Our indoor guided carts carry a tray that turns about a level axis in the cart's side wall. A motor with a separate gearbox sticks out too far behind the wall, so we need a flat rotary actuator, complete in one case.

1. Volume: 2,000 a year, at a making cost of 300 euros or less each.
2. Supply: 24 V DC from our own driver, which stands outside and gives at most 12 A.
3. Output: 2.6 N m rated, 11 N m peak, 100 rpm, endless turning both ways.
4. Payload: 5 kg, with its centre of mass up to 20 mm ahead of the output face and 50 mm off the axis.
5. Play at the output: 10 arcmin or less. Position signal: at least 1,000 steps a turn, counted from switch-on.
6. Life: 8,000 hours at 2.6 N m and 40 rpm.
7. Wall: 12 mm thick, with a 73 H7 bore and twelve M3 threads on a 78.5 mm circle, the first 15° from the top. Screws go in from behind. The output face must stand at least 2 mm clear of the wall's front.
8. Tray: a 33.5 mm spigot 1.5 mm high, eight M2.5 screws on a 46.5 mm circle, the first at the top, and a 3 mm pin on that circle, 67.5° clockwise from the top.
9. Room: 95 mm across behind the wall and 55 mm long overall. Leads leave upward.
10. Mass: 850 g or less.
11. Environment: indoors, 0 to 40 °C, IP40. No grease may reach the tray.

The designer's answer:

**What the tray asks of the joint**

1. **Loads.** The tray weighs 5 kg × 9.81 = 49 N. At 50 mm off the axis it needs 49 × 0.05 = 2.45 N m, just under the rated 2.6 N m. The gear's fastenings are sized for the 11 N m peak; the strength of its teeth and their hold against jumping at that torque have still to be worked out.

**Fitting torque into 55 mm**

2. **A geared motor.** A small motor with a 6 mm stack and a 36 mm bore should give about 0.074 N m. Torque grows with bore squared times length, so direct drive at 2.6 N m on a 60 mm bore needs a stack of about 76 mm. That is too long.

3. **A strain wave gear of 50:1.** Two planetary stages could give the ratio. But with 0.03 mm of play in each of the last stage's two meshes and 0.02 mm on the planets' pins, at 16 mm radius, the output can move by 0.05/16 rad, or 11 arcmin, before the first stage adds its share. In a strain wave gear many teeth share the load and the gaps can be close.

4. **A flat sleeve, not a cup.** A cup of this diameter would be about 16 mm deep, against 9.8 mm for an open sleeve. It would use up nearly all the spare length, and its thin bottom must be turned from solid. The sleeve is cut from tube, which also serves the cost. The price is a second internal gear.

5. **Motor behind the gear.** A stator round the 63 mm fixed gear, with a ring 12 mm thick, would reach 87 mm across and block the 78.5 mm screw circle. So the motor sits behind, 60 mm across. The rotor yoke is a cup that reaches over the rear bearing's hub. A yoke wholly behind the hub would add about 6 mm.

**The gear set**

6. **Teeth.** The sleeve has 100 teeth of module 0.3, the fixed gear 102 and the output gear 100, so the ratio is 100/2 = 50. An oval cam lifts the sleeve 0.3 mm at two lobes through a thin ball bearing, 22 × 30 × 6. The teeth overlap by 0.4 mm at the lobes and clear by 0.2 mm between them.

7. **Sleeve strength.** The wall under the teeth is 0.345 mm. The cam changes its mean radius from 15.17 to 14.45 mm, so the bending stress is 206,000 × 0.1725 × (1/14.45 − 1/15.17) ≈ 117 MPa, before the notch effect of the roots. It is 42CrMo4 at 40 to 44 HRC, hardened before cutting so that no quench moves the teeth. The roots are shot-peened after hobbing. The sleeve turns against the cam, which so passes it 51 times an output turn. In 8,000 hours at 40 rpm the sleeve bends 8,000 × 60 × 40 × 51 × 2 ≈ 2.0 billion times. Its fatigue strength, with notches and tooth load counted, must be worked out before release.

8. **A separate output gear.** A broach must pass right through the teeth, while a closed output face keeps grease off the tray. One piece can't do both. Twelve M2 screws on a 41 mm circle join gear and flange. At 0.45 N m each clamps with about 1,100 N, so friction holds 12 × 1,100 × 0.1 × 0.0205 ≈ 27 N m. The fixed gear's twelve screws, at 0.35 N m on a 52 mm circle, hold about the same.

**Carrying the tray**

9. **One crossed roller bearing, 50 × 61 × 5.** Two ball bearings of 50 mm bore, each 7 mm wide, would add 9 mm and take the unit past 55 mm. The tray's centre of mass is 20 + 11.8 mm from the bearing's middle, so the tilting moment is 49 × 0.032 = 1.6 N m. The equivalent load is about 49 + 2 × 1.6/0.0555 ≈ 107 N, against a rating of 2.6 kN. A ring nut clamps each ring against a shoulder.

10. **Cam shaft.** It runs in a 688 bearing in the output flange and a 698 in the motor plate, preloaded by a wave washer of 45 N.

**Torque from motor to tray**

11. **Motor.** With the gear at an estimated 70%, the rated load needs 2.6/(50 × 0.7) = 0.074 N m at about 2.4 A, and the peak 0.31 N m at about 10 A. The motor turns at 100 × 50 = 5,000 rpm. It has twelve slots, ten magnets and an air gap of 0.5 mm.

12. **Position.** Three Hall latches read the magnets' ends. They give 30 counts a motor turn, or 1,500 an output turn. An encoder would add cost for steps that nobody asked for.

**Case and grease**

13. **Aluminium case.** Housing and motor plate hold about 60 cm³ of metal. In steel they would weigh 0.3 kg more and break the mass limit. Both are turned from 6061-T6, since their value lies in bores that must be machined anyway.

14. **Die-cast cover.** Lugs, lead channel and locating rib come with the casting in A380. Milling them from bar 2,000 times a year would cost more than a share of the die. Rim, stator bore and lug holes are machined.

15. **Centring.** The fixed gear's ground rim sets housing and motor plate in line. The plate's spigot centres the cover, whose 60 mm bore holds the stator.

16. **Seals.** A lip seal runs on the output's 55 mm rim, a small one on the shaft keeps grease out of the motor, and an O-ring closes the case joint. All screw holes into the grease space are blind.

**Making**

- Output flange: turned from tempered 42CrMo4, its seal track, spigot and bearing seat ground, then blackened.
- Internal gears: turned from tempered tube, broached, then their seats ground true to the teeth.
- Cam shaft: turned from tempered bar, oval milled, journals ground true to the oval.
- Thrust washers: laser-cut from hard strip, with no tool to pay for.
- Ring nuts, rotor yoke and rotor spacer: turned.
- Laminations: stamped, 24,000 a year.
- Insulators and lead bushes: injection moulded.
- Bought: all bearings, seals, magnets, screws, dowels, springs and terminal pins. The wave bearing and the output seal are made to order.

**Leads**

- Three phase leads and six sensor leads are soldered to a ring-shaped board behind the stator. Resin anchors them there, so a tug reaches no solder.
- They leave upward through two bushes in the cover. None crosses the moving joint.

**Assembly and service**

1. Screw output gear and flange together with the front thrust washer between them. Fit the main bearing and inner nut.
2. Slide this group into the housing from behind and fit the outer nut. Press in the output seal from the front, over a fitting sleeve.
3. Put the wave bearing into the sleeve while both are round, then press them over the cam's cone onto the oval.
4. Build shaft, rear bearing and rotor into the motor plate, then lower the fixed gear over the sleeve in open view. All pressing is done before any teeth meet.
5. Ease this group into the housing while turning the output. Tighten the four case screws.
6. Bond the wound stator into the cover, snap in the bushes and screw the cover on.
7. In service, cover, stator, board and leads are changed as one part.

**Check against the brief**

- Volume: the processes suit 2,000 a year. Cost: not costed, and to be priced against the 300 euros before release; the tube sleeve, Hall latches, cast cover and laser-cut washers serve it.
- 24 V and 12 A: estimated peak 10 A; to be tested.
- 2.6 and 11 N m, 100 rpm: to be tested, with winding temperature. Turning is endless: met.
- Payload: the bearing carries the weight and 1.6 N m of tilt by calculation; holding 2.45 N m rests on the rated torque, to be tested.
- Play: about 3 arcmin at nominal sizes, perhaps 7 if the sleeve takes a rounder shape than the cam; to be tested. A lift 0.005 mm off shifts it by some 2 arcmin, so gears, sleeve and cam are gauged into matched sets.
- Position: met, 1,500 steps.
- Life: the wave bearing should last an estimated 10,000 hours, but the sleeve's fatigue life isn't shown yet; both to be tested.
- Wall and tray: met. The output face stands 15.9 mm ahead of the flange, 3.9 mm clear of the wall, where 2 mm is asked. The 73 h7 pilot and twelve through holes on 78.5 mm, the first at 15°, suit the wall. The tray's 1.5 mm spigot enters a 33.5 H7 recess 1.8 mm deep; eight M2.5 threads and the 3 mm pin hole lie on 46.5 mm at the angles asked.
- Room: 85 mm across and 48.3 mm long without a brake. That leaves 6.7 mm of length for one; whether it fits is still to be checked.
- Mass: an estimated 755 g without a brake, which may add 95 g at most; to be weighed with it.
- IP40, grease and 0 to 40 °C: to be tested.
- Holding the tray without current: missed. The model has no brake, so an off-centre tray can swing down when the driver cuts out. Before release the motor shaft must get a brake that holds 2 × 2.45/50 ≈ 0.1 N m without current. Its kind, its place beside the leads behind the rotor and its own supply have still to be worked out, and room, mass and cost must be checked again with it.
- Trade-offs: the closed output lets no cable through the middle.

design.py (build123d, millimetres) builds the pieces and their assembly, and ends with product, the parts list, where each made piece names the folder of its shop programs. Its other words: bodies: what moves as one, the first standing still; joins: how the copies of a body hold; joints: a tree, each at 0 in the pose drawn; flexible: thin and springy; couples: gears, screws, belts and cables; cables: drawn only; order: each copy with the way it comes from, and how far; show: about six seconds of the product at work; stands: false if it is held, hung or bolted down; mounted: what a wall, door or bench holds; bends: pressed aside as the other moves; in_place: wound, tied or threaded where it sits; yearly: how many are made in a year; spec: the ratings, loads, sizes and flows of such a product; drives: what moves each axis; tools: tool points with their payload; tolerances: datums, sizes and fits that matter, by piece. Part 1 of 2:

FILE: design.py
"""Flat rotary actuator: a 24 V brushless motor behind a flat strain wave gear of 50 to 1.

Every piece is built about the actuator's axis, z, which runs from the output face to the rear; y is up.
A name in _AT is a distance behind the output face, and one in _CLOCK an angle clockwise from the top, seen from the front.
"""
import math

from build123d import *


LEAD_IN = 0.3  # chamfer on seats, pilots and edges
EDGE_BREAK, CAST_EDGE = 0.15, 0.3  # on edges that a hand meets
PILOT_PLAY, GEAR_PLAY = 0.02, 0.01  # on diameter, off the inner part; the closer one where it centres a gear
UPRIGHT = (Align.CENTER, Align.CENTER, Align.MIN)

# Bought bearings and seals: bore, outside, width
MAIN_BORE, MAIN_OD, MAIN_W = 50, 61, 5  # crossed roller bearing
MAIN_ROLLER, MAIN_PRESS = 2, 0.007  # the inner ring on a k5 seat
WAVE_BORE, WAVE_OD, WAVE_W = 22, 30, 6  # flexible ball bearing
WAVE_BALL, WAVE_BALLS, WAVE_RING, WAVE_PRESS = 2.8, 23, 0.75, 0.01
JOURNAL_D, JOURNAL_PRESS = 8, 0.005  # bore of bearings 688 and 698, on k5 seats
FRONT_OD, FRONT_W = 16, 5
REAR_OD, REAR_W, REAR_PRESS = 19, 6, 0.008  # in an M7 seat
OUTPUT_D, SEAL_OD, SEAL_W = 55, 67, 4.5
TRACK_D, SHAFT_SEAL_OD, SHAFT_SEAL_W = 12, 18, 3
O_RING_BORE, O_RING_CORD = 64, 1
SPRING_OD, SPRING_ID, SPRING_T, SPRING_H = 15.8, 11.8, 0.25, 1.6  # wave washer as fitted, 2.3 high when free
CLIP_GROOVE_D, CLIP_GROOVE_W, CLIP_T = 20, 1.1, 1  # DIN 472, 19 x 1
DOWEL_D, DOWEL_PRESS, DOWEL_L, DOWEL_IN, DOWEL_SLIP_D = 2, 0.008, 6, 3.3, 2.1  # ISO 8734

# Strain wave gear
MODULE, PRESSURE_ANGLE, SHIFT = 0.3, 20, 2.4
FLEX_TEETH = 100
FIXED_TEETH = FLEX_TEETH + 2
RATIO = FLEX_TEETH // (FIXED_TEETH - FLEX_TEETH)
WAVE = MODULE  # how far the cam spreads the flexspline at each lobe
FLEX_OD, FLEX_L, FLEX_BORE_EDGE = 31.8, 9.8, 0.1
FLEX_HRC = (40, 44)  # the flexspline's tube is hardened and tempered to this before it is cut; teeth and roots are shot-peened after hobbing
GEAR_BORE, GEAR_MID_D, GEAR_ROOT_D = 31.6, 32.1, 32.6  # of both internal gears
# A tooth gap's width on those three circles: the room that the flexspline's tooth sweeps, and 0.003 a flank. The two meshes together have 3 arcmin of play
FIXED_GAP = (0.619, 0.391, 0.144)
OUTPUT_GAP = (0.753, 0.502, 0.235)  # wider: here the teeth sway but don't pass, and bear 23 deg to each side of a lobe
MESH_AT, GEARS_APART = 17.3, 0.4  # the plane between the two internal gears
TEETH_L = (FLEX_L - GEARS_APART) / 2
WASHER_OD, WASHER_ID, WASHER_T, WASHER_ROOM_D, FLEX_PLAY = 34.6, 28, 0.5, 35, 0.2
WASHER_ROOM = FLEX_PLAY + WASHER_T  # each thrust washer is shut in behind the ends of an internal gear's teeth
COUNTERBORE_D, COUNTERBORE_DEPTH = 4.3, 2.7
GEAR_SCREWS, GEAR_THREAD_L, GEAR_CORE_L = 12, 4.5, 5.1  # M2 in each gear; blind, with full thread for 3.5 and the screw 3 in

# Ring nuts, which clamp the two rings of the main bearing against their shoulders
MAIN_AT = 9.3
NUT_AT, NUT_L, NUT_PITCH = MAIN_AT + MAIN_W, 2.6, 0.5
INNER_THREAD, INNER_NUT_OD, INNER_RELIEF_D = MAIN_BORE, 54.6, 49.2
OUTER_THREAD, OUTER_RELIEF_D = 62, 62.4
RELIEF_AT, RELIEF_W = NUT_AT - 0.4, 1  # begins under the bearing, so that a nut meets nothing but its ring
THREAD_END = MESH_AT - GEARS_APART / 2
NUT_SLOTS, NUT_SLOT_W, NUT_SLOT_DEPTH = 4, 2, 0.8  # for a pin socket

# Output flange
OUTPUT_EDGE = 0.4
RECESS_D, RECESS_DEPTH = 33.5, 1.8  # H7 register for the load
OUTPUT_CIRCLE, OUTPUT_HOLES, OUTPUT_THREAD_L = 46.5, 8, 5  # M2.5
LOCATOR_D, LOCATOR_DEPTH, LOCATOR_CLOCK = 3, 4, 67.5  # H7, for an ISO 8734 pin
OUTPUT_L = MESH_AT - FLEX_L / 2 - WASHER_ROOM  # to the end of the spigot that centres the output gear
SPRING_AT = 3.9
POCKET_ID, POCKET_OD, POCKET_AT, POCKET_CORNER = 19.5, 30.5, 5, 1  # lightens the disc and holds grease

# Output gear
OUTPUT_GEAR_L = THREAD_END - MAIN_AT
OUTPUT_SCREW_CIRCLE, OUTPUT_SCREW_CLOCK, OUTPUT_SCREW_L, OUTPUT_DOWEL_CLOCK = 41, 22.5, 8, 247.5  # clear of the holes in the output face

# Front housing
NOSE_AT, NOSE_D, NOSE_EDGE = 2.8, 72, 0.5
PILOT_D, PILOT_L = 73, 4.2  # h7, centres the actuator in the machine
FLANGE_D, FLANGE_T, SEAM_AT = 85, 4.6, 20.5
BOLT_CIRCLE = 78.5
MOUNT_HOLES, MOUNT_D, MOUNT_SINK_D, MOUNT_CLOCK = 12, 3.2, 3.9, 15  # for M3 screws
CASE_SCREWS, CASE_CLOCK, CASE_SCREW_L = 4, 30, 10
SEAL_AT = 3.3
SHOULDER_D = 57.5  # bears on the main bearing's outer ring only
O_RING_SEAT_D, O_RING_SEAT_DEPTH = 66.2, 0.8  # squeezes the cord by 20%
CASE_DOWEL_R, CASE_DOWEL_CLOCK = 35.3, 0
HOUSING_L = SEAM_AT - NOSE_AT

# Fixed gear
REGISTER_D = 63  # in housing and motor plate, which the gear's rim sets in line
FIXED_AT, FIXED_L = MESH_AT + GEARS_APART / 2, TEETH_L
GEAR_CIRCLE, GEAR_CLOCK, GEAR_SCREW_L, GEAR_DOWEL_CLOCK = 52, 15, 5, 180

# Motor plate
PLATE_T = 8
SCALLOP_W, SCALLOP_DEPTH, SCALLOP_MOUTH_R = 6.8, 2.7, 2.5
REGISTER_DEPTH = FIXED_AT + FIXED_L - SEAM_AT  # takes the fixed gear
WEB_BORE, REAR_AT = 14, 27.4
CLIP_GROOVE = (REAR_AT + REAR_W - SEAM_AT, REAR_AT + REAR_W + CLIP_GROOVE_W - SEAM_AT)
HUB_D, HUB_L = 24, 15.5
SPIGOT_ID, SPIGOT_L, PLATE_FLOOR = 57.8, 2, 7.6  # the front insulator's rim passes inside the spigot

# Motor cover
COVER_AT = SEAM_AT + PLATE_T
COVER_L, COVER_D, COVER_FLOOR, COVER_DRAFT = 18.8, 65.2, 2, 1.2
LUGS, LUG_CIRCLE, LUG_CLOCK, LUG_R, LUG_L, LUG_BLEND, COVER_SCREW_L = 4, 71.3, 60, 3.85, 11.5, 3, 18
PAD_W, PAD_H, PAD_FOOT = 12.4, 1, 10  # raised way for the leads on the rear face
CAST_BORE, CORE_DRAFT, CAST_FILLET = 59.3, 2.5, 0.8
CHANNEL_W, CHANNEL_FOOT, CHANNEL_END = 10.2, 12, 28.6
KEY_W, KEY_R, KEY_CLOCK, KEY_AT = 2, 27.6, 120, 40.7  # rib that clocks board and stator

# Lead outlet and leads
OUTLET_AT, OUTLET_W, OUTLET_TOP = 42, 10, 33.7
SENSOR_BUSH_T, PHASE_BUSH_T = 1.7, 3.2
WINDOW_W, BARB, BARB_H = 8.4, 0.6, 1.2
SENSOR_LEAD_D, SENSOR_PITCH, SENSOR_COLOURS = 0.75, 1.27, ("#9a6232", "#b4b82e", "#b02438", "#6c7478", "#3838b8", "#c8c8c8")
PHASE_LEAD_D, PHASE_PITCH, PHASE_COLOURS = 1.5, 2.7, ("#8a1c28", "#d8d8d8", "#3c3e42")
SENSOR_GRIP_D, PHASE_GRIP_D, SLIT_W = 0.65, 1.35, 0.4  # each lead is pressed into its hole from the seam, through a slit
ANCHOR_FOOT, ANCHOR_L, ANCHOR_W, ANCHOR_H = 18.5, 4, 8.6, 4.5  # resin that holds all leads on the board, so that no tug reaches solder or bushes
LEAD_TOP = 50

# Stator
STATOR_OD, STATOR_BORE, STATOR_AT = 60, 36, 31.5
SLOTS, TOOTH_CLOCK, SHEETS, SHEET_T = 12, 15, 12, 0.5
TOOTH_W, SHOE_BACK, SLOT_FLOOR, SLOT_MOUTH, SLOT_CORNER = 4.2, 19, 26.8, 2.2, 0.3
STACK = SHEETS * SHEET_T
LINER_T, LINER_PLAY, LINER_L, LINER_OD, LINER_ID = 0.9, 0.05, 2.9, 57, 36.6
CHEEK_H, CHEEK_W = 2.8, 7  # a cheek on each shoe and a wall all round keep the coils on the teeth
POSTS, POST_CIRCLE, POST_CLOCK, POST_D, POST_PILOT = 3, 54, 60, 3, 1.1
COIL_BUILD, WIRE_D, WRAPS = 1.8, 0.56, 2  # three layers of nine turns; each end of the wire is wrapped on a terminal pin
PIN_D, PIN_L, PIN_POINT, PIN_CIRCLE, PIN_IN = 1, 5, 0.35, 54.4, 1.7  # moulded into the rear insulator by their knurled feet, drawn plain
BOSS_D, BOSS_H = 2.6, 2.2  # one for a pin behind each tooth, with a gap in the wall for the wire

# Rotor and cam shaft
POLES, MAGNET_W, MAGNET_L, MAGNET_SEAT, ROTOR_D = 10, 8.4, 8, 15.3, 35
YOKE_D, YOKE_ID, YOKE_CUP, YOKE_LIP, YOKE_HUB_D, YOKE_L = 32.4, 26, 6.3, 0.4, 13, 13
YOKE_BORE, YOKE_PRESS = 7, 0.02
YOKE_AT = STATOR_AT + (STACK - MAGNET_L) / 2
SPACER_OD, SPACER_PLAY = 10, 0.1
SPACER_L = YOKE_AT + YOKE_CUP - REAR_AT - REAR_W
SHAFT_AT = SPRING_AT + SPRING_H
CAM_D = WAVE_BORE + WAVE_PRESS  # of a circle as long as the oval
CAM_NOSE_D, CAM_NOSE_ANGLE, CAM_NOSE_L = 21.6, 30, 1  # a round cone, smaller than the bearing's bore, that spreads it onto the lobes
CAM_COLLAR_D, CAM_COLLAR_W = 24, 1
CAM_HOLES, CAM_HOLE_D, CAM_HOLE_CIRCLE = 6, 2.5, 16.5
SHAFT_SHOULDER_D, SEAL_CONE_L = 10, 2.4  # the cone leads the seal's lip onto its track, as DIN 3760 asks

# Hall board
BOARD_AT, BOARD_T, BOARD_OD, BOARD_ID = 41, 1, 57.4, 17
BOARD_SCREW_HOLE, NOTCH_W, NOTCH_R = 1.6, 2.4, 27.3
PIN_HOLE, SENSOR_HOLE, PHASE_HOLE = 1.3, 0.6, 1.1
SENSOR_ROW, PHASE_ROW = 16, 12.5

M2, M2_PITCH, M2_DRILL, M2_CLEAR = 2, 0.4, 1.6, 2.4
M25, M25_PITCH, M25_DRILL, M25_CLEAR = 2.5, 0.45, 2.05, 2.7
M3, M3_PITCH, M3_DRILL, M3_CLEAR = 3, 0.5, 2.5, 3.4
LOCK_WASHER_OD, LOCK_WASHER_T = 5.6, 1  # DIN 7980
CASE_WASHER_OD, CASE_WASHER_T = 5.1, 0.6  # DIN 127 B; also keeps the screw's tip under the mounting face


def clock(radius, angle):
    return -radius * math.sin(math.radians(angle)), radius * math.cos(math.radians(angle))


def circle_of(diameter, count, first):
    return [clock(diameter / 2, first + k * 360 / count) for k in range(count)]


def row_of(count, pitch):
    """From left to right, seen from the front."""
    return [((count - 1) / 2 - k) * pitch for k in range(count)]


MOUNT_POINTS = circle_of(BOLT_CIRCLE, MOUNT_HOLES, MOUNT_CLOCK)
CASE_POINTS = circle_of(BOLT_CIRCLE, CASE_SCREWS, CASE_CLOCK)
LUG_POINTS = circle_of(LUG_CIRCLE, LUGS, LUG_CLOCK)
GEAR_POINTS = circle_of(GEAR_CIRCLE, GEAR_SCREWS, GEAR_CLOCK)
OUTPUT_POINTS = circle_of(OUTPUT_CIRCLE, OUTPUT_HOLES, 0)
OUTPUT_SCREW_POINTS = circle_of(OUTPUT_SCREW_CIRCLE, GEAR_SCREWS, OUTPUT_SCREW_CLOCK)
PIN_POINTS = circle_of(PIN_CIRCLE, SLOTS, TOOTH_CLOCK)
POST_POINTS = circle_of(POST_CIRCLE, POSTS, POST_CLOCK)
CAM_POINTS = circle_of(CAM_HOLE_CIRCLE, CAM_HOLES, 0)
LOCATOR_POINT = clock(OUTPUT_CIRCLE / 2, LOCATOR_CLOCK)
CASE_DOWEL_POINT = clock(CASE_DOWEL_R, CASE_DOWEL_CLOCK)
GEAR_DOWEL_POINT = clock(GEAR_CIRCLE / 2, GEAR_DOWEL_CLOCK)
OUTPUT_DOWEL_POINT = clock(OUTPUT_SCREW_CIRCLE / 2, OUTPUT_DOWEL_CLOCK)
SENSOR_XS = row_of(len(SENSOR_COLOURS), SENSOR_PITCH)
PHASE_XS = row_of(len(PHASE_COLOURS), PHASE_PITCH)
SENSOR_LEVEL, PHASE_LEVEL = OUTLET_AT + SENSOR_BUSH_T / 2, OUTLET_AT + SENSOR_BUSH_T + PHASE_BUSH_T / 2

# Turned outlines, each from front to rear: diameter, z, and at a corner a chamfer (+) or a radius (-)
FLANGE_Z = HOUSING_L - FLANGE_T
HOUSING_OUTSIDE = [(NOSE_D, 0, NOSE_EDGE), (NOSE_D, FLANGE_Z - PILOT_L), (PILOT_D, FLANGE_Z - PILOT_L, LEAD_IN), (PILOT_D, FLANGE_Z, -0.4),
                   (FLANGE_D, FLANGE_Z, LEAD_IN), (FLANGE_D, HOUSING_L, LEAD_IN)]
HOUSING_RELIEF = (RELIEF_AT - NOSE_AT, RELIEF_AT + RELIEF_W - NOSE_AT)
HOUSING_FRONT_BORE = [(SEAL_OD, 0, LEAD_IN), (SEAL_OD, SEAL_AT + SEAL_W - NOSE_AT, -0.2), (SHOULDER_D, SEAL_AT + SEAL_W - NOSE_AT), (SHOULDER_D, MAIN_AT - NOSE_AT)]
HOUSING_SEAT = [(MAIN_OD, MAIN_AT - NOSE_AT, -0.2), (MAIN_OD, HOUSING_RELIEF[0] - LEAD_IN), (MAIN_OD + 2 * LEAD_IN, HOUSING_RELIEF[0])]
HOUSING_THREAD = [(OUTER_RELIEF_D, HOUSING_RELIEF[0]), (OUTER_RELIEF_D, HOUSING_RELIEF[1]), (OUTER_THREAD, HOUSING_RELIEF[1]), (OUTER_THREAD, THREAD_END - NOSE_AT)]
HOUSING_REGISTER = [(REGISTER_D, THREAD_END - NOSE_AT, -0.2), (REGISTER_D, HOUSING_L - O_RING_SEAT_DEPTH, LEAD_IN),
                    (O_RING_SEAT_D, HOUSING_L - O_RING_SEAT_DEPTH, -0.2), (O_RING_SEAT_D, HOUSING_L)]
HOUSING_INSIDE = HOUSING_FRONT_BORE + HOUSING_SEAT + HOUSING_THREAD + HOUSING_REGISTER

REAR_SEAT, SPIGOT_D = REAR_OD - REAR_PRESS, STATOR_OD - PILOT_PLAY
SHAFT_SEAL_Z = REGISTER_DEPTH + WASHER_ROOM + 0.3  # the seal lies a little under the washer's seat
PLATE_OUTSIDE = [(FLANGE_D, 0, LEAD_IN), (FLANGE_D, PLATE_T, EDGE_BREAK), (SPIGOT_D, PLATE_T, -0.2), (SPIGOT_D, PLATE_T + SPIGOT_L, LEAD_IN),
                 (HUB_D, PLATE_T + SPIGOT_L), (HUB_D, HUB_L, LEAD_IN)]
PLATE_INSIDE = [(REGISTER_D, 0, LEAD_IN), (REGISTER_D, REGISTER_DEPTH, -0.2), (WASHER_ROOM_D, REGISTER_DEPTH, LEAD_IN), (WASHER_ROOM_D, REGISTER_DEPTH + WASHER_ROOM, -0.2),
                (SHAFT_SEAL_OD, REGISTER_DEPTH + WASHER_ROOM, LEAD_IN), (SHAFT_SEAL_OD, SHAFT_SEAL_Z + SHAFT_SEAL_W, -0.2), (WEB_BORE, SHAFT_SEAL_Z + SHAFT_SEAL_W),
                (WEB_BORE, REAR_AT - SEAM_AT), (REAR_SEAT, REAR_AT - SEAM_AT, -0.2), (REAR_SEAT, HUB_L, LEAD_IN)]

OUTPUT_SPIGOT_D = WASHER_ROOM_D - GEAR_PLAY
OUTPUT_OUTSIDE = [(OUTPUT_D, 0, -OUTPUT_EDGE), (OUTPUT_D, MAIN_AT, LEAD_IN), (OUTPUT_SPIGOT_D, MAIN_AT, -0.2), (OUTPUT_SPIGOT_D, OUTPUT_L, LEAD_IN)]
OUTPUT_RECESS = [(RECESS_D, 0, EDGE_BREAK), (RECESS_D, RECESS_DEPTH, -0.4), (0, RECESS_DEPTH)]
OUTPUT_CAVITY = [(0, SPRING_AT), (FRONT_OD, SPRING_AT, -0.2), (FRONT_OD, OUTPUT_L, LEAD_IN)]

MAIN_SEAT = MAIN_BORE + MAIN_PRESS
GEAR_RELIEF = (RELIEF_AT - MAIN_AT, RELIEF_AT + RELIEF_W - MAIN_AT)
TEETH_Z = OUTPUT_GEAR_L - TEETH_L
OUTPUT_GEAR_OUTSIDE = [(MAIN_SEAT, 0, LEAD_IN), (MAIN_SEAT, GEAR_RELIEF[0]), (INNER_RELIEF_D, GEAR_RELIEF[0]), (INNER_RELIEF_D, GEAR_RELIEF[1]),
                       (INNER_THREAD, GEAR_RELIEF[1]), (INNER_THREAD, OUTPUT_GEAR_L, LEAD_IN)]
OUTPUT_GEAR_INSIDE = [(WASHER_ROOM_D, 0, LEAD_IN), (WASHER_ROOM_D, TEETH_Z, -0.2), (GEAR_BORE, TEETH_Z), (GEAR_BORE, OUTPUT_GEAR_L, LEAD_IN)]

FIXED_OD = REGISTER_D - GEAR_PLAY
FIXED_OUTSIDE = [(FIXED_OD, 0, LEAD_IN), (FIXED_OD, FIXED_L, LEAD_IN)]
FIXED_INSIDE = [(GEAR_BORE, 0), (GEAR_BORE, FIXED_L, LEAD_IN)]

FLEX_OUTSIDE = [(FLEX_OD, 0, LEAD_IN), (FLEX_OD, FLEX_L, LEAD_IN)]
FLEX_INSIDE = [(WAVE_OD, 0, FLEX_BORE_EDGE), (WAVE_OD, FLEX_L, FLEX_BORE_EDGE)]

CAM_Z, COLLAR_Z = MESH_AT - WAVE_W / 2 - CAM_NOSE_L - SHAFT_AT, MESH_AT + WAVE_W / 2 - SHAFT_AT
REAR_Z = REAR_AT - SHAFT_AT
YOKE_SEAT_Z = REAR_Z + REAR_W + SPACER_L / 2
SHAFT_L = YOKE_AT + YOKE_L - SHAFT_AT
SEAT_D = JOURNAL_D + JOURNAL_PRESS
SHAFT_FRONT = [(SEAT_D, 0, LEAD_IN), (SEAT_D, FRONT_W, -0.2), (SHAFT_SHOULDER_D, FRONT_W), (SHAFT_SHOULDER_D, CAM_Z, -0.4), (CAM_NOSE_D, CAM_Z),
               (CAM_COLLAR_D, CAM_Z + (CAM_COLLAR_D - CAM_NOSE_D) / 2 / math.tan(math.radians(CAM_NOSE_ANGLE)))]
SHAFT_REAR = [(CAM_COLLAR_D, COLLAR_Z + CAM_COLLAR_W, LEAD_IN), (TRACK_D, COLLAR_Z + CAM_COLLAR_W, -0.2), (TRACK_D, REAR_Z - SEAL_CONE_L), (SHAFT_SHOULDER_D, REAR_Z),
              (SEAT_D, REAR_Z, -0.2), (SEAT_D, YOKE_SEAT_Z, 0.2), (YOKE_BORE + YOKE_PRESS, YOKE_SEAT_Z), (YOKE_BORE + YOKE_PRESS, SHAFT_L, LEAD_IN)]

YOKE_OUTSIDE = [(YOKE_D, 0), (YOKE_D, MAGNET_L + YOKE_LIP), (YOKE_HUB_D, MAGNET_L + YOKE_LIP, -0.4), (YOKE_HUB_D, YOKE_L, LEAD_IN)]
YOKE_INSIDE = [(YOKE_ID, 0, LEAD_IN), (YOKE_ID, YOKE_CUP, -0.4), (YOKE_BORE, YOKE_CUP, LEAD_IN), (YOKE_BORE, YOKE_L)]


def half_section(outline):
    """The sketch to revolve, from a closed turned outline."""
    with BuildSketch() as half:
        Polygon(*[(d / 2, z) for d, z, *_ in outline], align=None)
        for d, z, *corner in outline:
            if corner:
                vertex = half.vertices().sort_by_distance((d / 2, z, 0))[0]
                if corner[0] > 0:
                    chamfer(vertex, corner[0])
                else:
                    fillet(vertex, -corner[0])
    return Plane.XZ * half.sketch


def band(inner, outer, front, rear):
    return half_section([(inner, front), (outer, front), (outer, rear), (inner, rear)])


def drilled(diameter, depth):
    """A blind hole with the drill's point, from z = 0 down."""
    with BuildPart() as hole:
        revolve(half_section([(0, 0), (diameter, 0), (diameter, -depth), (0, -depth - 0.18 * diameter)]), Axis.Z)
    return hole.part


def front_face(z=0):
    """For holes that go in from the front."""
    return lambda points: [Location((x, y, z), (180, 0, 0)) for x, y in points]


def oval_arcs(diameter):
    """The cam's oval of four arcs, as long as a circle of that diameter, its lobes on y: centre, radius and middle angle of each."""
    offset = 2 * WAVE / (2 - math.sqrt(2))
    lobe, flank = diameter / 2 - offset / math.sqrt(2), diameter / 2 + offset / math.sqrt(2)
    return [((-offset, 0), flank, 0), ((0, offset), lobe, 90), ((offset, 0), flank, 180), ((0, -offset), lobe, 270)]


def oval(diameter):
    with BuildSketch() as face:
        with BuildLine():
            for centre, radius, middle in oval_arcs(diameter):
                CenterArc(centre, radius, middle - 45, 90)
        make_face()
    return face.sketch


def internal_teeth(count, gap):
    """The toothed bore of an internal gear, with a gap at the top."""
    flank = list(zip((GEAR_BORE, GEAR_MID_D, GEAR_ROOT_D), gap))
    outline = [(d, -width) for d, width in flank] + flank[::-1]
    return [clock(d / 2, -k * 360 / count - math.degrees(width / d)) for k in range(count) for d, width in outline]


def blind_thread():
    """M2 for a gear's screw, with a flat-bottomed core hole, from z = 0 down."""
    with BuildPart() as hole:
        revolve(half_section([(0, 0), (M2, 0), (M2, -GEAR_THREAD_L), (M2_DRILL, -GEAR_THREAD_L), (M2_DRILL, -GEAR_CORE_L), (0, -GEAR_CORE_L)]), Axis.Z)
    return hole.part


def slot_corners(inset=0):
    """A stator slot about the x axis, with its mouth between the shoes, open to the bore."""
    half = math.radians(180 / SLOTS)
    side = [(SHOE_BACK + inset, TOOTH_W / 2 + inset), (SLOT_FLOOR - inset, TOOTH_W / 2 + inset)]
    side = [(along * math.cos(half) + across * math.sin(half), across * math.cos(half) - along * math.sin(half)) for along, across in side]
    mouth = ((SHOE_BACK + inset - SLOT_MOUTH / 2 * math.sin(half)) / math.cos(half), -SLOT_MOUTH / 2)
    lower = [(STATOR_BORE / 2 - 1, -SLOT_MOUTH / 2), mouth, *side]
    return [*lower, ((SLOT_FLOOR - inset) / math.cos(half), 0), *[(x, -y) for x, y in reversed(lower)]]


def slot(inset=0, corner=0):
    corners = slot_corners(inset)
    with BuildSketch() as face:
        Polygon(*corners, align=None)
        if corner:
            fillet([face.vertices().sort_by_distance(corners[k])[0] for k in (2, 3, -4, -3)], corner)
    return face.sketch


def make_front_housing():
    with BuildPart() as housing:
        revolve(half_section(HOUSING_OUTSIDE + HOUSING_INSIDE[::-1]), Axis.Z)
        with Locations(*front_face(FLANGE_Z)(MOUNT_POINTS)):
            CounterSinkHole(MOUNT_D / 2, MOUNT_SINK_D / 2, FLANGE_T + 1, 90)
        with Locations(*front_face(FLANGE_Z)(CASE_POINTS)):
            CounterSinkHole(M25 / 2, M25 / 2 + LEAD_IN, FLANGE_T + 1, 90)
        with Locations((*CASE_DOWEL_POINT, HOUSING_L)):
            add(drilled(DOWEL_D, DOWEL_IN + 0.5), mode=Mode.SUBTRACT)
    return housing.part


def scallop():
    """Room for a case screw's head, on the x axis."""
    with BuildSketch() as rim:
        Circle(FLANGE_D / 2)
        with Locations((BOLT_CIRCLE / 2 + SCALLOP_W, 0)):
            SlotCenterToCenter(2 * SCALLOP_W, SCALLOP_W, mode=Mode.SUBTRACT)
        fillet([v for v in rim.vertices() if v.X > BOLT_CIRCLE / 2 + 1 and abs(v.Y) > 1], SCALLOP_MOUTH_R)
    with BuildSketch() as room:
        with Locations((BOLT_CIRCLE / 2, 0)):
            Rectangle(2 * SCALLOP_W, 3 * SCALLOP_W)
        add(rim.sketch, mode=Mode.SUBTRACT)
    return room.sketch


def make_motor_plate():
    mouth = scallop()
    with BuildPart() as plate:
        revolve(half_section(PLATE_OUTSIDE + PLATE_INSIDE[::-1]), Axis.Z)
        revolve(band(REAR_OD - 1, CLIP_GROOVE_D, *CLIP_GROOVE), Axis.Z, mode=Mode.SUBTRACT)
        revolve(band(HUB_D, SPIGOT_ID, PLATE_FLOOR, HUB_L), Axis.Z, mode=Mode.SUBTRACT)  # room for the coils
        with BuildSketch(Plane.XY.offset(PLATE_T)):
            with PolarLocations(0, CASE_SCREWS, 90 + CASE_CLOCK):
                add(mouth)
        extrude(amount=-SCALLOP_DEPTH, mode=Mode.SUBTRACT)
        for points, diameter in ((MOUNT_POINTS, MOUNT_D), (CASE_POINTS, M25_CLEAR), (LUG_POINTS, M3)):
            with Locations(*points):
                Hole(diameter / 2)
        with Locations(*front_face(REGISTER_DEPTH)(GEAR_POINTS)):  # blind, so that no grease gets past the shaft seal
            add(blind_thread(), mode=Mode.SUBTRACT)
        with Locations(*front_face()([CASE_DOWEL_POINT]), *front_face(REGISTER_DEPTH)([GEAR_DOWEL_POINT])):
            add(drilled(DOWEL_SLIP_D, DOWEL_L - DOWEL_IN + 0.5), mode=Mode.SUBTRACT)
    return plate.part


def make_output_flange():
    with BuildPart() as flange:
        revolve(half_section(OUTPUT_OUTSIDE + (OUTPUT_RECESS + OUTPUT_CAVITY)[::-1]), Axis.Z)
        revolve(half_section([(POCKET_ID, POCKET_AT, -POCKET_CORNER), (POCKET_OD, POCKET_AT, -POCKET_CORNER), (POCKET_OD, OUTPUT_L), (POCKET_ID, OUTPUT_L)]), Axis.Z, mode=Mode.SUBTRACT)
        with Locations(*front_face()(OUTPUT_POINTS)):  # blind, so that no grease gets out
            Hole(M25 / 2, OUTPUT_THREAD_L)
            add(drilled(M25_DRILL, OUTPUT_THREAD_L + 3 * M25_PITCH), mode=Mode.SUBTRACT)
        with Locations(*front_face()([LOCATOR_POINT])):
            add(drilled(LOCATOR_D, LOCATOR_DEPTH + 0.5), mode=Mode.SUBTRACT)
        with Locations(*[(x, y, MAIN_AT) for x, y in OUTPUT_SCREW_POINTS]):
            add(blind_thread(), mode=Mode.SUBTRACT)
        with Locations((*OUTPUT_DOWEL_POINT, MAIN_AT)):
            add(drilled(DOWEL_SLIP_D, DOWEL_L - DOWEL_IN + 0.5), mode=Mode.SUBTRACT)
    return flange.part


def make_output_gear():
    with BuildPart() as gear:
        revolve(half_section(OUTPUT_GEAR_OUTSIDE + OUTPUT_GEAR_INSIDE[::-1]), Axis.Z)
        with BuildSketch():
            Polygon(*internal_teeth(FLEX_TEETH, OUTPUT_GAP), align=None)
        extrude(amount=OUTPUT_GEAR_L, mode=Mode.SUBTRACT)
        with Locations(*[(x, y, OUTPUT_GEAR_L) for x, y in OUTPUT_SCREW_POINTS]):
            CounterBoreHole(M2_CLEAR / 2, COUNTERBORE_D / 2, COUNTERBORE_DEPTH, OUTPUT_GEAR_L)
        with Locations(*front_face()([OUTPUT_DOWEL_POINT])):
            add(drilled(DOWEL_D, DOWEL_IN + 0.5), mode=Mode.SUBTRACT)
    return gear.part


def make_fixed_gear():
    with BuildPart() as gear:
        revolve(half_section(FIXED_OUTSIDE + FIXED_INSIDE[::-1]), Axis.Z)
        with BuildSketch():
            Polygon(*internal_teeth(FIXED_TEETH, FIXED_GAP), align=None)
        extrude(amount=FIXED_L, mode=Mode.SUBTRACT)
        with Locations(*front_face()(GEAR_POINTS)):
            CounterBoreHole(M2_CLEAR / 2, COUNTERBORE_D / 2, COUNTERBORE_DEPTH, FIXED_L)
        with Locations((*GEAR_DOWEL_POINT, FIXED_L)):
            add(drilled(DOWEL_D, DOWEL_IN + 0.5), mode=Mode.SUBTRACT)
    return gear.part


def ring_nut(inside, outside):
    """It bears with its face at z = 0."""
    with BuildPart() as nut:
        revolve(half_section([(inside, 0), (outside, 0, LEAD_IN), (outside, NUT_L), (inside, NUT_L)]), Axis.Z)
        with BuildSketch(Plane.XY.offset(NUT_L)):
            with PolarLocations((inside + outside) / 4, NUT_SLOTS):
                Rectangle(outside - inside, NUT_SLOT_W)
        extrude(amount=-NUT_SLOT_DEPTH, mode=Mode.SUBTRACT)
    return nut.part


def make_inner_ring_nut():
    return ring_nut(INNER_THREAD, INNER_NUT_OD)


def make_outer_ring_nut():
    return ring_nut(SHOULDER_D, OUTER_THREAD)


def make_flexspline():
    # In the gear the wave bearing springs it oval, WAVE outward into mesh at the lobes and WAVE inward between them; drawn round, as it is made
    pitch, pressure = MODULE * FLEX_TEETH / 2, math.radians(PRESSURE_ANGLE)
    root, past_tip = pitch + MODULE * (SHIFT - 1.25), FLEX_OD / 2 + 0.1
    thickness = MODULE * (math.pi / 2 + 2 * SHIFT * math.tan(pressure))

    def involute(r, side):
        roll = math.acos(pitch * math.cos(pressure) / r)
        half = thickness / 2 / pitch + math.tan(pressure) - pressure - math.tan(roll) + roll
        return clock(r, side * (180 / FLEX_TEETH - math.degrees(half)))

    left, right = ([involute(r, side) for r in (root, (root + past_tip) / 2, past_tip)] for side in (1, -1))
    with BuildSketch() as gap:
        with BuildLine():
            ThreePointArc(*left)
            Line(left[-1], right[-1])
            ThreePointArc(*right[::-1])
            Line(right[0], left[0])
        make_face()
    with BuildPart() as sleeve:
        revolve(half_section(FLEX_OUTSIDE + FLEX_INSIDE[::-1]), Axis.Z)
        with BuildSketch():
            with PolarLocations(0, FLEX_TEETH, 180 / FLEX_TEETH):
                add(gap.sketch)
        extrude(amount=FLEX_L, mode=Mode.SUBTRACT)
    return sleeve.part


def make_thrust_washer():
    with BuildPart() as washer:
        revolve(band(WASHER_ID, WASHER_OD, 0, WASHER_T), Axis.Z)
    return washer.part


def make_cam_shaft():
    cam = oval(CAM_D)
    with BuildPart() as shaft:
        revolve(half_section([(0, 0), *SHAFT_FRONT, *SHAFT_REAR, (0, SHAFT_L)]), Axis.Z)
        with BuildSketch(Plane.XY.offset(CAM_Z)):
            Circle(CAM_COLLAR_D)
            add(cam, mode=Mode.SUBTRACT)
        extrude(amount=COLLAR_Z - CAM_Z, mode=Mode.SUBTRACT)
        with Locations(*CAM_POINTS):  # less inertia, and a way for the grease
            Hole(CAM_HOLE_D / 2)
    return shaft.part


def make_rotor_spacer():
    with BuildPart() as spacer:
        revolve(band(JOURNAL_D + SPACER_PLAY, SPACER_OD, 0, SPACER_L), Axis.Z)
    return spacer.part


def make_rotor_yoke():
    with BuildPart() as yoke:
        revolve(half_section(YOKE_OUTSIDE + YOKE_INSIDE[::-1]), Axis.Z)
        with BuildSketch():  # a flat for each magnet
            Circle(YOKE_D)
            RegularPolygon(MAGNET_SEAT, POLES, major_radius=False, rotation=180 / POLES, mode=Mode.SUBTRACT)
        extrude(amount=MAGNET_L, mode=Mode.SUBTRACT)
    return yoke.part


def make_magnet():
    with BuildPart() as magnet:
        with BuildSketch():
            Rectangle(ROTOR_D, MAGNET_W, align=(Align.MIN, Align.CENTER))
            with Locations((-MAGNET_SEAT, 0)):
                Circle(ROTOR_D / 2, mode=Mode.INTERSECT)
        extrude(amount=MAGNET_L)
    return magnet.part


def make_lamination():
    opening = slot(corner=SLOT_CORNER)
    with BuildPart() as sheet:
        with BuildSketch():
            Circle(STATOR_OD / 2 - PILOT_PLAY)
            Circle(STATOR_BORE / 2, mode=Mode.SUBTRACT)
            with PolarLocations(0, SLOTS):
                add(opening, mode=Mode.SUBTRACT)
        extrude(amount=SHEET_T)
    return sheet.part


def make_front_insulator():
    """The end plate lies on the stack at z = 0, and the liners reach into the slots below."""
    outer, inner = slot(LINER_PLAY, SLOT_CORNER), slot(LINER_PLAY + LINER_T)
    with BuildPart() as insulator:
        with BuildSketch():
            Circle(LINER_OD / 2)
            Circle(LINER_ID / 2, mode=Mode.SUBTRACT)
            with PolarLocations(0, SLOTS):
                add(inner, mode=Mode.SUBTRACT)
        extrude(amount=LINER_T)
        with BuildSketch():
            with PolarLocations(0, SLOTS):
                add(outer)
                add(inner, mode=Mode.SUBTRACT)
        extrude(amount=-LINER_L)
        with BuildSketch():
            RegularPolygon(SLOT_FLOOR - LINER_PLAY, SLOTS, major_radius=False)
            RegularPolygon(SLOT_FLOOR - LINER_PLAY - LINER_T, SLOTS, major_radius=False, mode=Mode.SUBTRACT)
            with PolarLocations(SHOE_BACK + LINER_PLAY + LINER_T / 2, SLOTS, TOOTH_CLOCK):
                Rectangle(LINER_T, CHEEK_W)
        extrude(amount=CHEEK_H)
    return insulator.part


def make_rear_insulator():
    plain, pin = make_front_insulator(), make_terminal_pin()
    with BuildPart() as insulator:
        add(plain)
        with Locations(*POST_POINTS):  # grow out of the wall, and carry the Hall board
            Cylinder(POST_D / 2, BOARD_AT - STATOR_AT - STACK, align=UPRIGHT)
            Cylinder(POST_PILOT / 2, BOARD_AT - STATOR_AT - STACK, align=UPRIGHT, mode=Mode.SUBTRACT)
        with Locations(*PIN_POINTS):
            Cylinder(BOSS_D / 2, BOSS_H, align=UPRIGHT)
        with BuildSketch(Plane.XY.offset(BOSS_H)):
            with PolarLocations(PIN_CIRCLE / 2, SLOTS, TOOTH_CLOCK):
                Rectangle(2 * BOSS_D, BOSS_D)
        extrude(amount=CHEEK_H, mode=Mode.SUBTRACT)
        with Locations(*[(x, y, BOSS_H - PIN_IN) for x, y in PIN_POINTS]):
            add(pin, mode=Mode.SUBTRACT)
    return insulator.part


def make_terminal_pin():
    with BuildPart() as pin:
        Cylinder(PIN_D / 2, PIN_L, align=UPRIGHT)
        chamfer(pin.edges().filter_by(GeomType.CIRCLE).sort_by(Axis.Z)[-1], PIN_POINT)
    return pin.part


def make_coil():
    """One wire on two teeth, with the slot between them along x. Each end is wrapped on the pin behind its tooth.

    Seen from the bore, the wire runs from the first pin clockwise round its tooth, then anticlockwise round the next.
    """
    wall = LINER_PLAY + LINER_T
    wide, long, wrap = TOOTH_W + 2 * wall, STACK + 2 * LINER_T, STACK / 2 + BOSS_H
    with BuildPart() as turns:
        with BuildSketch(Plane.YZ.offset(SHOE_BACK + wall)):
            RectangleRounded(wide + 2 * COIL_BUILD, long + 2 * COIL_BUILD, COIL_BUILD)
            Rectangle(wide, long, mode=Mode.SUBTRACT)
        extrude(amount=SLOT_FLOOR - SHOE_BACK - 2 * wall)
        fillet([edge for end in turns.faces().filter_by(Plane.YZ) for edge in end.outer_wire().edges()], WIRE_D / 2)
        with BuildSketch(Plane.XY.offset(wrap)):
            with Locations((PIN_CIRCLE / 2, 0)):
                Circle(PIN_D / 2 + WIRE_D)
                Circle(PIN_D / 2 + PILOT_PLAY, mode=Mode.SUBTRACT)
        extrude(amount=WRAPS * WIRE_D)
        with BuildSketch(Plane.YZ.offset((PIN_CIRCLE - PIN_D - WIRE_D) / 2)):
            with Locations((0, wrap + 0.6 * WIRE_D)):
                Circle(WIRE_D / 2)
        extrude(amount=-COIL_BUILD)
    with BuildPart() as coil:
        with PolarLocations(0, 2, -180 / SLOTS, 360 / SLOTS, endpoint=True):
            add(turns.part)
        with BuildSketch(Plane.XZ):  # the wire crosses the slot
            with Locations((SLOT_FLOOR - wall - COIL_BUILD, -STACK / 2)):
                Circle(WIRE_D / 2)
        extrude(amount=SLOT_MOUTH, both=True)
    return coil.part


def make_hall_board():
    """Seen from its parts' side, which faces the rotor."""
    with BuildPart() as board:
        with BuildSketch():
            Circle(BOARD_OD / 2)
            Circle(BOARD_ID / 2, mode=Mode.SUBTRACT)
            with Locations((0, NOTCH_R)):  # room for the bushes and for the leads on their way in
                RectangleRounded(OUTLET_W, OUTLET_W, 0.5, align=(Align.CENTER, Align.MIN), mode=Mode.SUBTRACT)
            with PolarLocations(NOTCH_R + NOTCH_W, 1, 90 - KEY_CLOCK):
                RectangleRounded(2 * NOTCH_W, NOTCH_W, 0.5, mode=Mode.SUBTRACT)
            holes = [(POST_POINTS, BOARD_SCREW_HOLE), ([(x, SENSOR_ROW) for x in SENSOR_XS], SENSOR_HOLE), ([(x, PHASE_ROW) for x in PHASE_XS], PHASE_HOLE), (PIN_POINTS, PIN_HOLE)]
            for points, diameter in holes:
                with Locations(*points):
                    Circle(diameter / 2, mode=Mode.SUBTRACT)
        extrude(amount=BOARD_T)
    return board.part


def make_lead_anchor():
    """Cast on the board's rear face, round the leads."""
    with BuildPart() as anchor:
        with BuildSketch():
            with Locations((0, ANCHOR_FOOT)):
                RectangleRounded(ANCHOR_W, ANCHOR_L, LEAD_IN, align=(Align.CENTER, Align.MIN))
        extrude(amount=ANCHOR_H)
        with BuildSketch(Plane.XZ):
            for xs, level, diameter in ((SENSOR_XS, SENSOR_LEVEL, SENSOR_LEAD_D), (PHASE_XS, PHASE_LEVEL, PHASE_LEAD_D)):
                with Locations(*[(x, level - BOARD_AT - BOARD_T) for x in xs]):
                    Circle(diameter / 2)
        extrude(amount=-OUTLET_TOP, mode=Mode.SUBTRACT)
    return anchor.part


def cover_diameter(z):
    return COVER_D - 2 * z * math.tan(math.radians(COVER_DRAFT))


def core_diameter(z):
    return CAST_BORE - 2 * z * math.tan(math.radians(CORE_DRAFT))


def cover_skin(stock=0):
    """The cover's outside, with that much stock on its rim."""
    grown = (cover_diameter(-stock) - COVER_D) / 2
    with BuildPart() as skin:
        revolve(half_section([(0, -stock), (cover_diameter(-stock), -stock), (cover_diameter(COVER_L + PAD_H), COVER_L + PAD_H), (0, COVER_L + PAD_H)]), Axis.Z)
        with BuildSketch(Plane.XY.offset(COVER_L)):
            Rectangle(2 * COVER_D, 2 * COVER_D)
            with Locations((0, COVER_D / 2)):
                RectangleRounded(PAD_W, COVER_D - 2 * PAD_FOOT, 2, mode=Mode.SUBTRACT)
        extrude(amount=PAD_H, mode=Mode.SUBTRACT)
        fillet([edge for edge in skin.edges().filter_by(GeomType.CIRCLE).filter_by_position(Axis.Z, COVER_L - 0.01, COVER_L + 0.01) if edge.radius > COVER_D / 4], CAST_EDGE)
        with BuildSketch(Plane.XY.offset(-stock)):
            with PolarLocations(LUG_CIRCLE / 2 - LUG_R, LUGS, 90 + LUG_CLOCK):
                SlotCenterToCenter(2 * LUG_R, 2 * (LUG_R + grown))
        extrude(amount=LUG_L + stock, taper=COVER_DRAFT)
        roots = [edge for edge in skin.edges() if abs(edge.bounding_box().size.Z - LUG_L - stock) < 0.01 and abs(math.hypot((edge @ 0.5).X, (edge @ 0.5).Y) - cover_diameter((edge @ 0.5).Z) / 2) < 0.01]
        fillet(roots, LUG_BLEND)
    return skin.part


def cover_core(stock=0):
    """The room inside the cover, as it is cast."""
    floor = COVER_L - COVER_FLOOR
    with BuildPart() as core:
        revolve(half_section([(0, -stock), (core_diameter(-stock), -stock), (core_diameter(floor), floor, -CAST_FILLET), (0, floor)]), Axis.Z)
        top = OUTLET_AT + SENSOR_BUSH_T + PHASE_BUSH_T - COVER_AT
        with BuildSketch(Plane.XY.offset(OUTLET_AT - COVER_AT)):  # channel for the phase leads
            with Locations((0, CHANNEL_FOOT)):
                RectangleRounded(CHANNEL_W, CHANNEL_END - CHANNEL_FOOT, 0.3, align=(Align.CENTER, Align.MIN))
        extrude(amount=top - OUTLET_AT + COVER_AT, taper=CORE_DRAFT)
        with BuildSketch(Plane.XY.offset(KEY_AT - COVER_AT)):
            with PolarLocations(KEY_R + KEY_W, 1, 90 + KEY_CLOCK):
                RectangleRounded(2 * KEY_W, KEY_W - 0.2, 0.6)
        extrude(amount=COVER_L, taper=-CORE_DRAFT, mode=Mode.SUBTRACT)
    return core.part


def cover_window():
    with BuildPart() as window:
        with Locations((0, CHANNEL_FOOT + 5, OUTLET_AT - COVER_AT)):
            Box(WINDOW_W, COVER_D, SENSOR_BUSH_T + PHASE_BUSH_T, align=(Align.CENTER, Align.MIN, Align.MIN))
    return window.part


def make_motor_cover():
    skin, core, window = cover_skin(), cover_core(), cover_window()
    with BuildPart() as cover:
        add(skin)
        add([core, window], mode=Mode.SUBTRACT)
        seat = STATOR_AT + STACK - COVER_AT
        revolve(half_section([(0, 0), (STATOR_OD + 2 * LEAD_IN, 0), (STATOR_OD, LEAD_IN), (STATOR_OD, seat), (0, seat)]), Axis.Z, mode=Mode.SUBTRACT)
        with Locations(*LUG_POINTS):
            Hole(M3_CLEAR / 2)
    return cover.part


def lead_bush(start, thickness, xs, hole, seam):
    """A head on the cover's rim, a neck in its window and a barb at each end inside the wall. Each hole is slit open to the seam between the bushes."""
    front, neck = OUTLET_AT + start - COVER_AT, WINDOW_W / 2
    if front + thickness < COVER_L - COVER_FLOOR:  # the barbs catch on the bore, or further back on the channel's end
        root, tip = (math.sqrt(core_diameter(front + thickness) ** 2 / 4 - x ** 2) for x in (neck, neck + BARB))
    else:
        root = tip = CHANNEL_END - (start + thickness) * math.tan(math.radians(CORE_DRAFT))
    side = [(neck, OUTLET_TOP), (neck, root), (neck + BARB, tip), (neck, tip - BARB_H)]
    with BuildPart() as bush:
        with BuildSketch():
            with Locations((0, OUTLET_TOP)):
                Rectangle(OUTLET_W, OUTLET_W, align=(Align.CENTER, Align.MAX))
            Circle(cover_diameter(front) / 2, mode=Mode.SUBTRACT)
            Polygon(*[(-x, y) for x, y in side], *side[::-1], align=None)
        extrude(amount=thickness)
        with BuildSketch(Plane.XZ):
            with Locations(*[(x, thickness / 2) for x in xs]):
                Circle(hole / 2)
                Rectangle(SLIT_W, thickness, align=(Align.CENTER, seam))
        extrude(amount=-OUTLET_TOP, mode=Mode.SUBTRACT)
    return bush.part


def make_sensor_lead_bush():
    return lead_bush(0, SENSOR_BUSH_T, SENSOR_XS, SENSOR_GRIP_D, Align.MIN)


def make_phase_lead_bush():
    return lead_bush(SENSOR_BUSH_T, PHASE_BUSH_T, PHASE_XS, PHASE_GRIP_D, Align.MAX)


def make_main_bearing_outer_ring():
    pitch, vee, middle = (MAIN_BORE + MAIN_OD) / 2, MAIN_ROLLER / math.sqrt(2), MAIN_W / 2
    with BuildPart() as ring:
        revolve(half_section([(pitch + 0.5, 0), (MAIN_OD, 0, LEAD_IN), (MAIN_OD, MAIN_W, LEAD_IN), (pitch + 0.5, MAIN_W),
                              (pitch + 0.5, middle + vee - 0.2), (pitch + 2 * vee + 0.1, middle), (pitch + 0.5, middle - vee + 0.2)]), Axis.Z)
    return ring.part


def make_main_bearing_inner_ring():
    # The row of crossed rollers is one ridge on this ring
    pitch, vee, middle = (MAIN_BORE + MAIN_OD) / 2, MAIN_ROLLER / math.sqrt(2), MAIN_W / 2
    with BuildPart() as ring:
        revolve(half_section([(MAIN_BORE, 0, LEAD_IN), (pitch - 0.5, 0), (pitch - 0.5, middle - vee), (pitch, middle - vee), (pitch + 2 * vee, middle),
                              (pitch, middle + vee), (pitch - 0.5, middle + vee), (pitch - 0.5, MAIN_W), (MAIN_BORE, MAIN_W, LEAD_IN)]), Axis.Z)
    return ring.part


def ball_outer_ring(outside, width):
    # The balls are part of this ring, and cage and shields are left out
    bore = JOURNAL_D + 0.37 * (outside - JOURNAL_D)
    with BuildPart() as ring:
        revolve(half_section([(bore, 0), (outside, 0, LEAD_IN), (outside, width, LEAD_IN), (bore, width)]), Axis.Z)
        with Locations((0, 0, width / 2)), PolarLocations((JOURNAL_D + outside) / 4, 8):
            Sphere(0.135 * (outside - JOURNAL_D))
    return ring.part


def ball_inner_ring(outside, width):
    with BuildPart() as ring:
        revolve(band(JOURNAL_D, JOURNAL_D + 0.32 * (outside - JOURNAL_D), 0, width), Axis.Z)
        with Locations((0, 0, width / 2)):
            Torus((JOURNAL_D + outside) / 4, 0.135 * (outside - JOURNAL_D) + 0.02, mode=Mode.SUBTRACT)
    return ring.part


def make_front_bearing_outer_ring():
    return ball_outer_ring(FRONT_OD, FRONT_W)


def make_front_bearing_inner_ring():
    return ball_inner_ring(FRONT_OD, FRONT_W)


def make_rear_bearing_outer_ring():
    return ball_outer_ring(REAR_OD, REAR_W)


def make_rear_bearing_inner_ring():
    return ball_inner_ring(REAR_OD, REAR_W)


def make_wave_bearing_inner_ring():
    # Oval as it sits on the cam, with balls and cage as part of it; at the lobes the balls are drawn WAVE into the outer ring, which they press out
    pitch = (WAVE_BORE + WAVE_OD) / 2
    ring, cage, path = (oval(WAVE_BORE + 2 * WAVE_RING), oval(WAVE_BORE)), (oval(pitch + 0.8), oval(pitch - 0.8)), oval(pitch).wire()
    with BuildPart() as bearing:
        for (outer, inner), start, width in ((ring, 0, WAVE_W), (cage, WAVE_W / 2 + 0.8, 1.6)):
            with BuildSketch(Plane.XY.offset(start)):
                add(outer)
                add(inner, mode=Mode.SUBTRACT)
            extrude(amount=width)
        with Locations(*[path @ (k / WAVE_BALLS) + Vector(0, 0, WAVE_W / 2) for k in range(WAVE_BALLS)]):
            Sphere(WAVE_BALL / 2)
    return bearing.part


def make_wave_bearing_outer_ring():
    # It flexes and turns with the flexspline; drawn round, as it is when free
    with BuildPart() as ring:
        revolve(half_section([(WAVE_OD - 2 * WAVE_RING, 0), (WAVE_OD, 0, LEAD_IN), (WAVE_OD, WAVE_W, LEAD_IN), (WAVE_OD - 2 * WAVE_RING, WAVE_W)]), Axis.Z)
        with Locations((0, 0, WAVE_W / 2)):
            Torus((WAVE_BORE + WAVE_OD) / 4, WAVE_BALL / 2, mode=Mode.SUBTRACT)
    return ring.part

def make_output_seal():
    """The air side is at z = 0; dust lip and main lip touch the output."""
    d, w = OUTPUT_D, SEAL_W
    with BuildPart() as seal:
        revolve(half_section([(d, 0.4), (d + 1.2, -0.3), (d + 6.8, -0.3), (d + 7.2, 0), (SEAL_OD - 1.2, 0), (SEAL_OD, 0.5), (SEAL_OD, w, LEAD_IN), (SEAL_OD - 2.6, w), (SEAL_OD - 2.6, 1.4),
                              (d + 3.6, 1.4), (d + 2.8, 2.4), (d + 3.2, w - 0.4), (d + 1.2, w - 0.4), (d, w - 1.1), (d, w - 1.3), (d + 1.4, 1.2), (d, 0.6)]), Axis.Z)
    return seal.part


def make_shaft_seal():
    """The grease side is at z = 0."""
    d, w = TRACK_D, SHAFT_SEAL_W
    with BuildPart() as seal:
        revolve(half_section([(d, 0.6), (d + 0.8, 0.2), (d + 2, 0.2), (d + 3, w - 1), (SHAFT_SEAL_OD - 2, w - 1), (SHAFT_SEAL_OD - 2, 0), (SHAFT_SEAL_OD, 0),
                              (SHAFT_SEAL_OD, w, LEAD_IN), (d + 1.6, w), (d, 0.8)]), Axis.Z)
    return seal.part


def make_o_ring():
    with BuildPart() as ring:
        Torus((O_RING_BORE + O_RING_CORD) / 2, O_RING_CORD / 2)
    return ring.part


def make_wave_washer():
    rise = (SPRING_H - SPRING_T) / 2
    rims = [Edge.make_spline([(*clock(d / 2, a), rise + rise * math.cos(math.radians(3 * a))) for a in range(0, 360, 10)], periodic=True) for d in (SPRING_ID, SPRING_OD)]
    with BuildPart() as washer:
        extrude(Face.make_surface_from_curves(*rims), amount=SPRING_T, dir=(0, 0, 1))
    return washer.part


def make_circlip():
    outer, back, lug, hole, gap = CLIP_GROOVE_D / 2, 2.2, 4.1, 2, 5
    reach, across = outer - lug + hole, gap / 2 + hole
    turn = math.asin(across / reach)
    with BuildPart() as clip:
        with BuildSketch() as flat:
            Circle(outer + back)
            with Locations((0, -0.2 * back)):
                Circle(outer - 0.8 * back, mode=Mode.SUBTRACT)
            with Locations(Rot(0, 0, math.degrees(turn))), Locations((-gap / 4, -outer)):
                Rectangle(2 * hole + gap / 2, 2 * lug)
            mirror(about=Plane.YZ)
            Circle(outer, mode=Mode.INTERSECT)
            Rectangle(gap, 2 * outer, align=(Align.CENTER, Align.MAX), mode=Mode.SUBTRACT)
            fillet(flat.vertices(), 0.2 * back)
            with Locations(*[(side * across, -reach * math.cos(turn)) for side in (-1, 1)]):
                Circle(hole / 2, mode=Mode.SUBTRACT)
        extrude(amount=CLIP_T)
    return clip.part


def make_dowel():
    with BuildPart() as pin:
        Cylinder((DOWEL_D + DOWEL_PRESS) / 2, DOWEL_L, align=UPRIGHT)
        chamfer(pin.edges().filter_by(GeomType.CIRCLE), 0.2)
    return pin.part


def cap_screw(thread, length, head, key):
    """ISO 4762."""
    with BuildPart() as screw:
        revolve(half_section([(0, -length), (thread, -length, 0.12 * thread), (thread, 0), (head, 0), (head, thread, -0.1 * thread), (0, thread)]), Axis.Z)
        with BuildSketch(Plane.XY.offset(thread)):
            RegularPolygon(key / 2, 6, major_radius=False)
        extrude(amount=-0.55 * thread, mode=Mode.SUBTRACT)
    return screw.part


def make_case_screw():
    return cap_screw(M25, CASE_SCREW_L, 4.5, 2)


def make_gear_screw():
    return cap_screw(M2, GEAR_SCREW_L, 3.8, 1.5)


def make_output_screw():
    return cap_screw(M2, OUTPUT_SCREW_L, 3.8, 1.5)


def make_cover_screw():
    return cap_screw(M3, COVER_SCREW_L, 5.5, 2.5)


def split_washer(thread, outside, thickness):
    """Pressed flat."""
    with BuildPart() as washer:
        revolve(band(thread + 0.1, outside, 0, thickness), Axis.Z, revolution_arc=355)
    return washer.part


def make_lock_washer():
    return split_washer(M3, LOCK_WASHER_OD, LOCK_WASHER_T)


def make_case_washer():
    return split_washer(M25, CASE_WASHER_OD, CASE_WASHER_T)


def make_board_screw():
    with BuildPart() as screw:
        revolve(half_section([(0, -4), (0.3, -4), (1.4, -2.9), (1.4, 0), (2.7, 0), (2.7, 1.15, -0.5), (0, 1.15)]), Axis.Z)
        with BuildSketch(Plane.XY.offset(1.15)):
            Rectangle(1.4, 0.3)
            Rectangle(0.3, 1.4)
        extrude(amount=-0.6, mode=Mode.SUBTRACT)
    return screw.part


AXIS = Pos(0, 0, FLANGE_D / 2) * Plane.YZ.location  # level, along x, with the leads upward
FLIP = Rot(0, 180, 0)


def at(distance, point=(0, 0)):
    return AXIS * Pos(*point, distance)


if __name__ == "__main__":
    washer, dowel, magnet, lamination, coil = make_thrust_washer(), make_dowel(), make_magnet(), make_lamination(), make_coil()
    case_screw, gear_screw, cover_screw, board_screw = make_case_screw(), make_gear_screw(), make_cover_screw(), make_board_screw()
    output_screw, lock_washer, case_washer, pin = make_output_screw(), make_lock_washer(), make_case_washer(), make_terminal_pin()
    assembly = Compound(children=[
        at(NOSE_AT) * make_front_housing(),  # Front housing-1
        at(0) * make_output_flange(),  # Output flange-1
        at(MAIN_AT) * make_output_gear(),  # Output gear-1
        *[at(THREAD_END - COUNTERBORE_DEPTH, point) * output_screw for point in OUTPUT_SCREW_POINTS],  # Output screw
        at(SEAL_AT) * make_output_seal(),  # Output seal-1
        at(MAIN_AT) * make_main_bearing_outer_ring(),  # Main bearing outer ring-1
        at(MAIN_AT) * make_main_bearing_inner_ring(),  # Main bearing inner ring-1
        at(NUT_AT) * make_inner_ring_nut(),  # Inner ring nut-1
        at(NUT_AT) * make_outer_ring_nut(),  # Outer ring nut-1
        at(SPRING_AT) * make_wave_washer(),  # Wave washer-1
        at(SHAFT_AT) * make_front_bearing_outer_ring(),  # Front bearing outer ring-1
        at(SHAFT_AT) * make_front_bearing_inner_ring(),  # Front bearing inner ring-1
        at(OUTPUT_L) * washer,  # Thrust washer-1
        at(FIXED_AT + FIXED_L + FLEX_PLAY) * washer,  # Thrust washer-2
        at(MESH_AT - FLEX_L / 2) * make_flexspline(),  # Flexspline-1
        at(FIXED_AT) * make_fixed_gear(),  # Fixed gear-1
        at(MESH_AT - WAVE_W / 2) * make_wave_bearing_outer_ring(),  # Wave bearing outer ring-1
        at(MESH_AT - WAVE_W / 2) * make_wave_bearing_inner_ring(),  # Wave bearing inner ring-1
        at(SHAFT_AT) * make_cam_shaft(),  # Cam shaft-1
        at(SEAM_AT - O_RING_SEAT_DEPTH / 2) * make_o_ring(),  # O-ring-1
        at(SEAM_AT - DOWEL_IN, CASE_DOWEL_POINT) * dowel,  # Dowel-1
        at(FIXED_AT + FIXED_L - DOWEL_IN, GEAR_DOWEL_POINT) * dowel,  # Dowel-2
        at(MAIN_AT + DOWEL_IN - DOWEL_L, OUTPUT_DOWEL_POINT) * dowel,  # Dowel-3
        at(SEAM_AT) * make_motor_plate(),  # Motor plate-1
        at(SEAM_AT + SHAFT_SEAL_Z) * make_shaft_seal(),  # Shaft seal-1
        at(REAR_AT) * make_rear_bearing_outer_ring(),  # Rear bearing outer ring-1
        at(REAR_AT) * make_rear_bearing_inner_ring(),  # Rear bearing inner ring-1
        at(REAR_AT + REAR_W) * make_circlip(),  # Circlip-1
        at(REAR_AT + REAR_W) * make_rotor_spacer(),  # Rotor spacer-1
        at(YOKE_AT) * make_rotor_yoke(),  # Rotor yoke-1
        *[at(YOKE_AT) * place * magnet for place in PolarLocations(MAGNET_SEAT, POLES)],  # Magnet
        *[at(FIXED_AT + COUNTERBORE_DEPTH, point) * FLIP * gear_screw for point in GEAR_POINTS],  # Gear screw
        *[at(COVER_AT - SCALLOP_DEPTH, point) * case_washer for point in CASE_POINTS],  # Case washer
        *[at(COVER_AT - SCALLOP_DEPTH + CASE_WASHER_T, point) * case_screw for point in CASE_POINTS],  # Case screw
        *[at(STATOR_AT + k * SHEET_T) * lamination for k in range(SHEETS)],  # Lamination
        at(STATOR_AT) * FLIP * make_front_insulator(),  # Front insulator-1
        at(STATOR_AT + STACK) * make_rear_insulator(),  # Rear insulator-1
        *[at(STATOR_AT + STACK + BOSS_H - PIN_IN, point) * pin for point in PIN_POINTS],  # Terminal pin
        *[at(STATOR_AT + STACK / 2) * place * coil for place in PolarLocations(0, SLOTS // 2, 90 + TOOTH_CLOCK + 180 / SLOTS)],  # Coil
        at(BOARD_AT + BOARD_T) * FLIP * make_hall_board(),  # Hall board-1
        at(BOARD_AT + BOARD_T) * make_lead_anchor(),  # Lead anchor-1
        *[at(BOARD_AT + BOARD_T, point) * board_screw for point in POST_POINTS],  # Board screw
        at(COVER_AT) * make_motor_cover(),  # Motor cover-1
        at(OUTLET_AT) * make_sensor_lead_bush(),  # Sensor lead bush-1
        at(OUTLET_AT + SENSOR_BUSH_T) * make_phase_lead_bush(),  # Phase lead bush-1
        *[at(COVER_AT + LUG_L, point) * lock_washer for point in LUG_POINTS],  # Lock washer
        *[at(COVER_AT + LUG_L + LOCK_WASHER_T, point) * cover_screw for point in LUG_POINTS],  # Cover screw
    ])
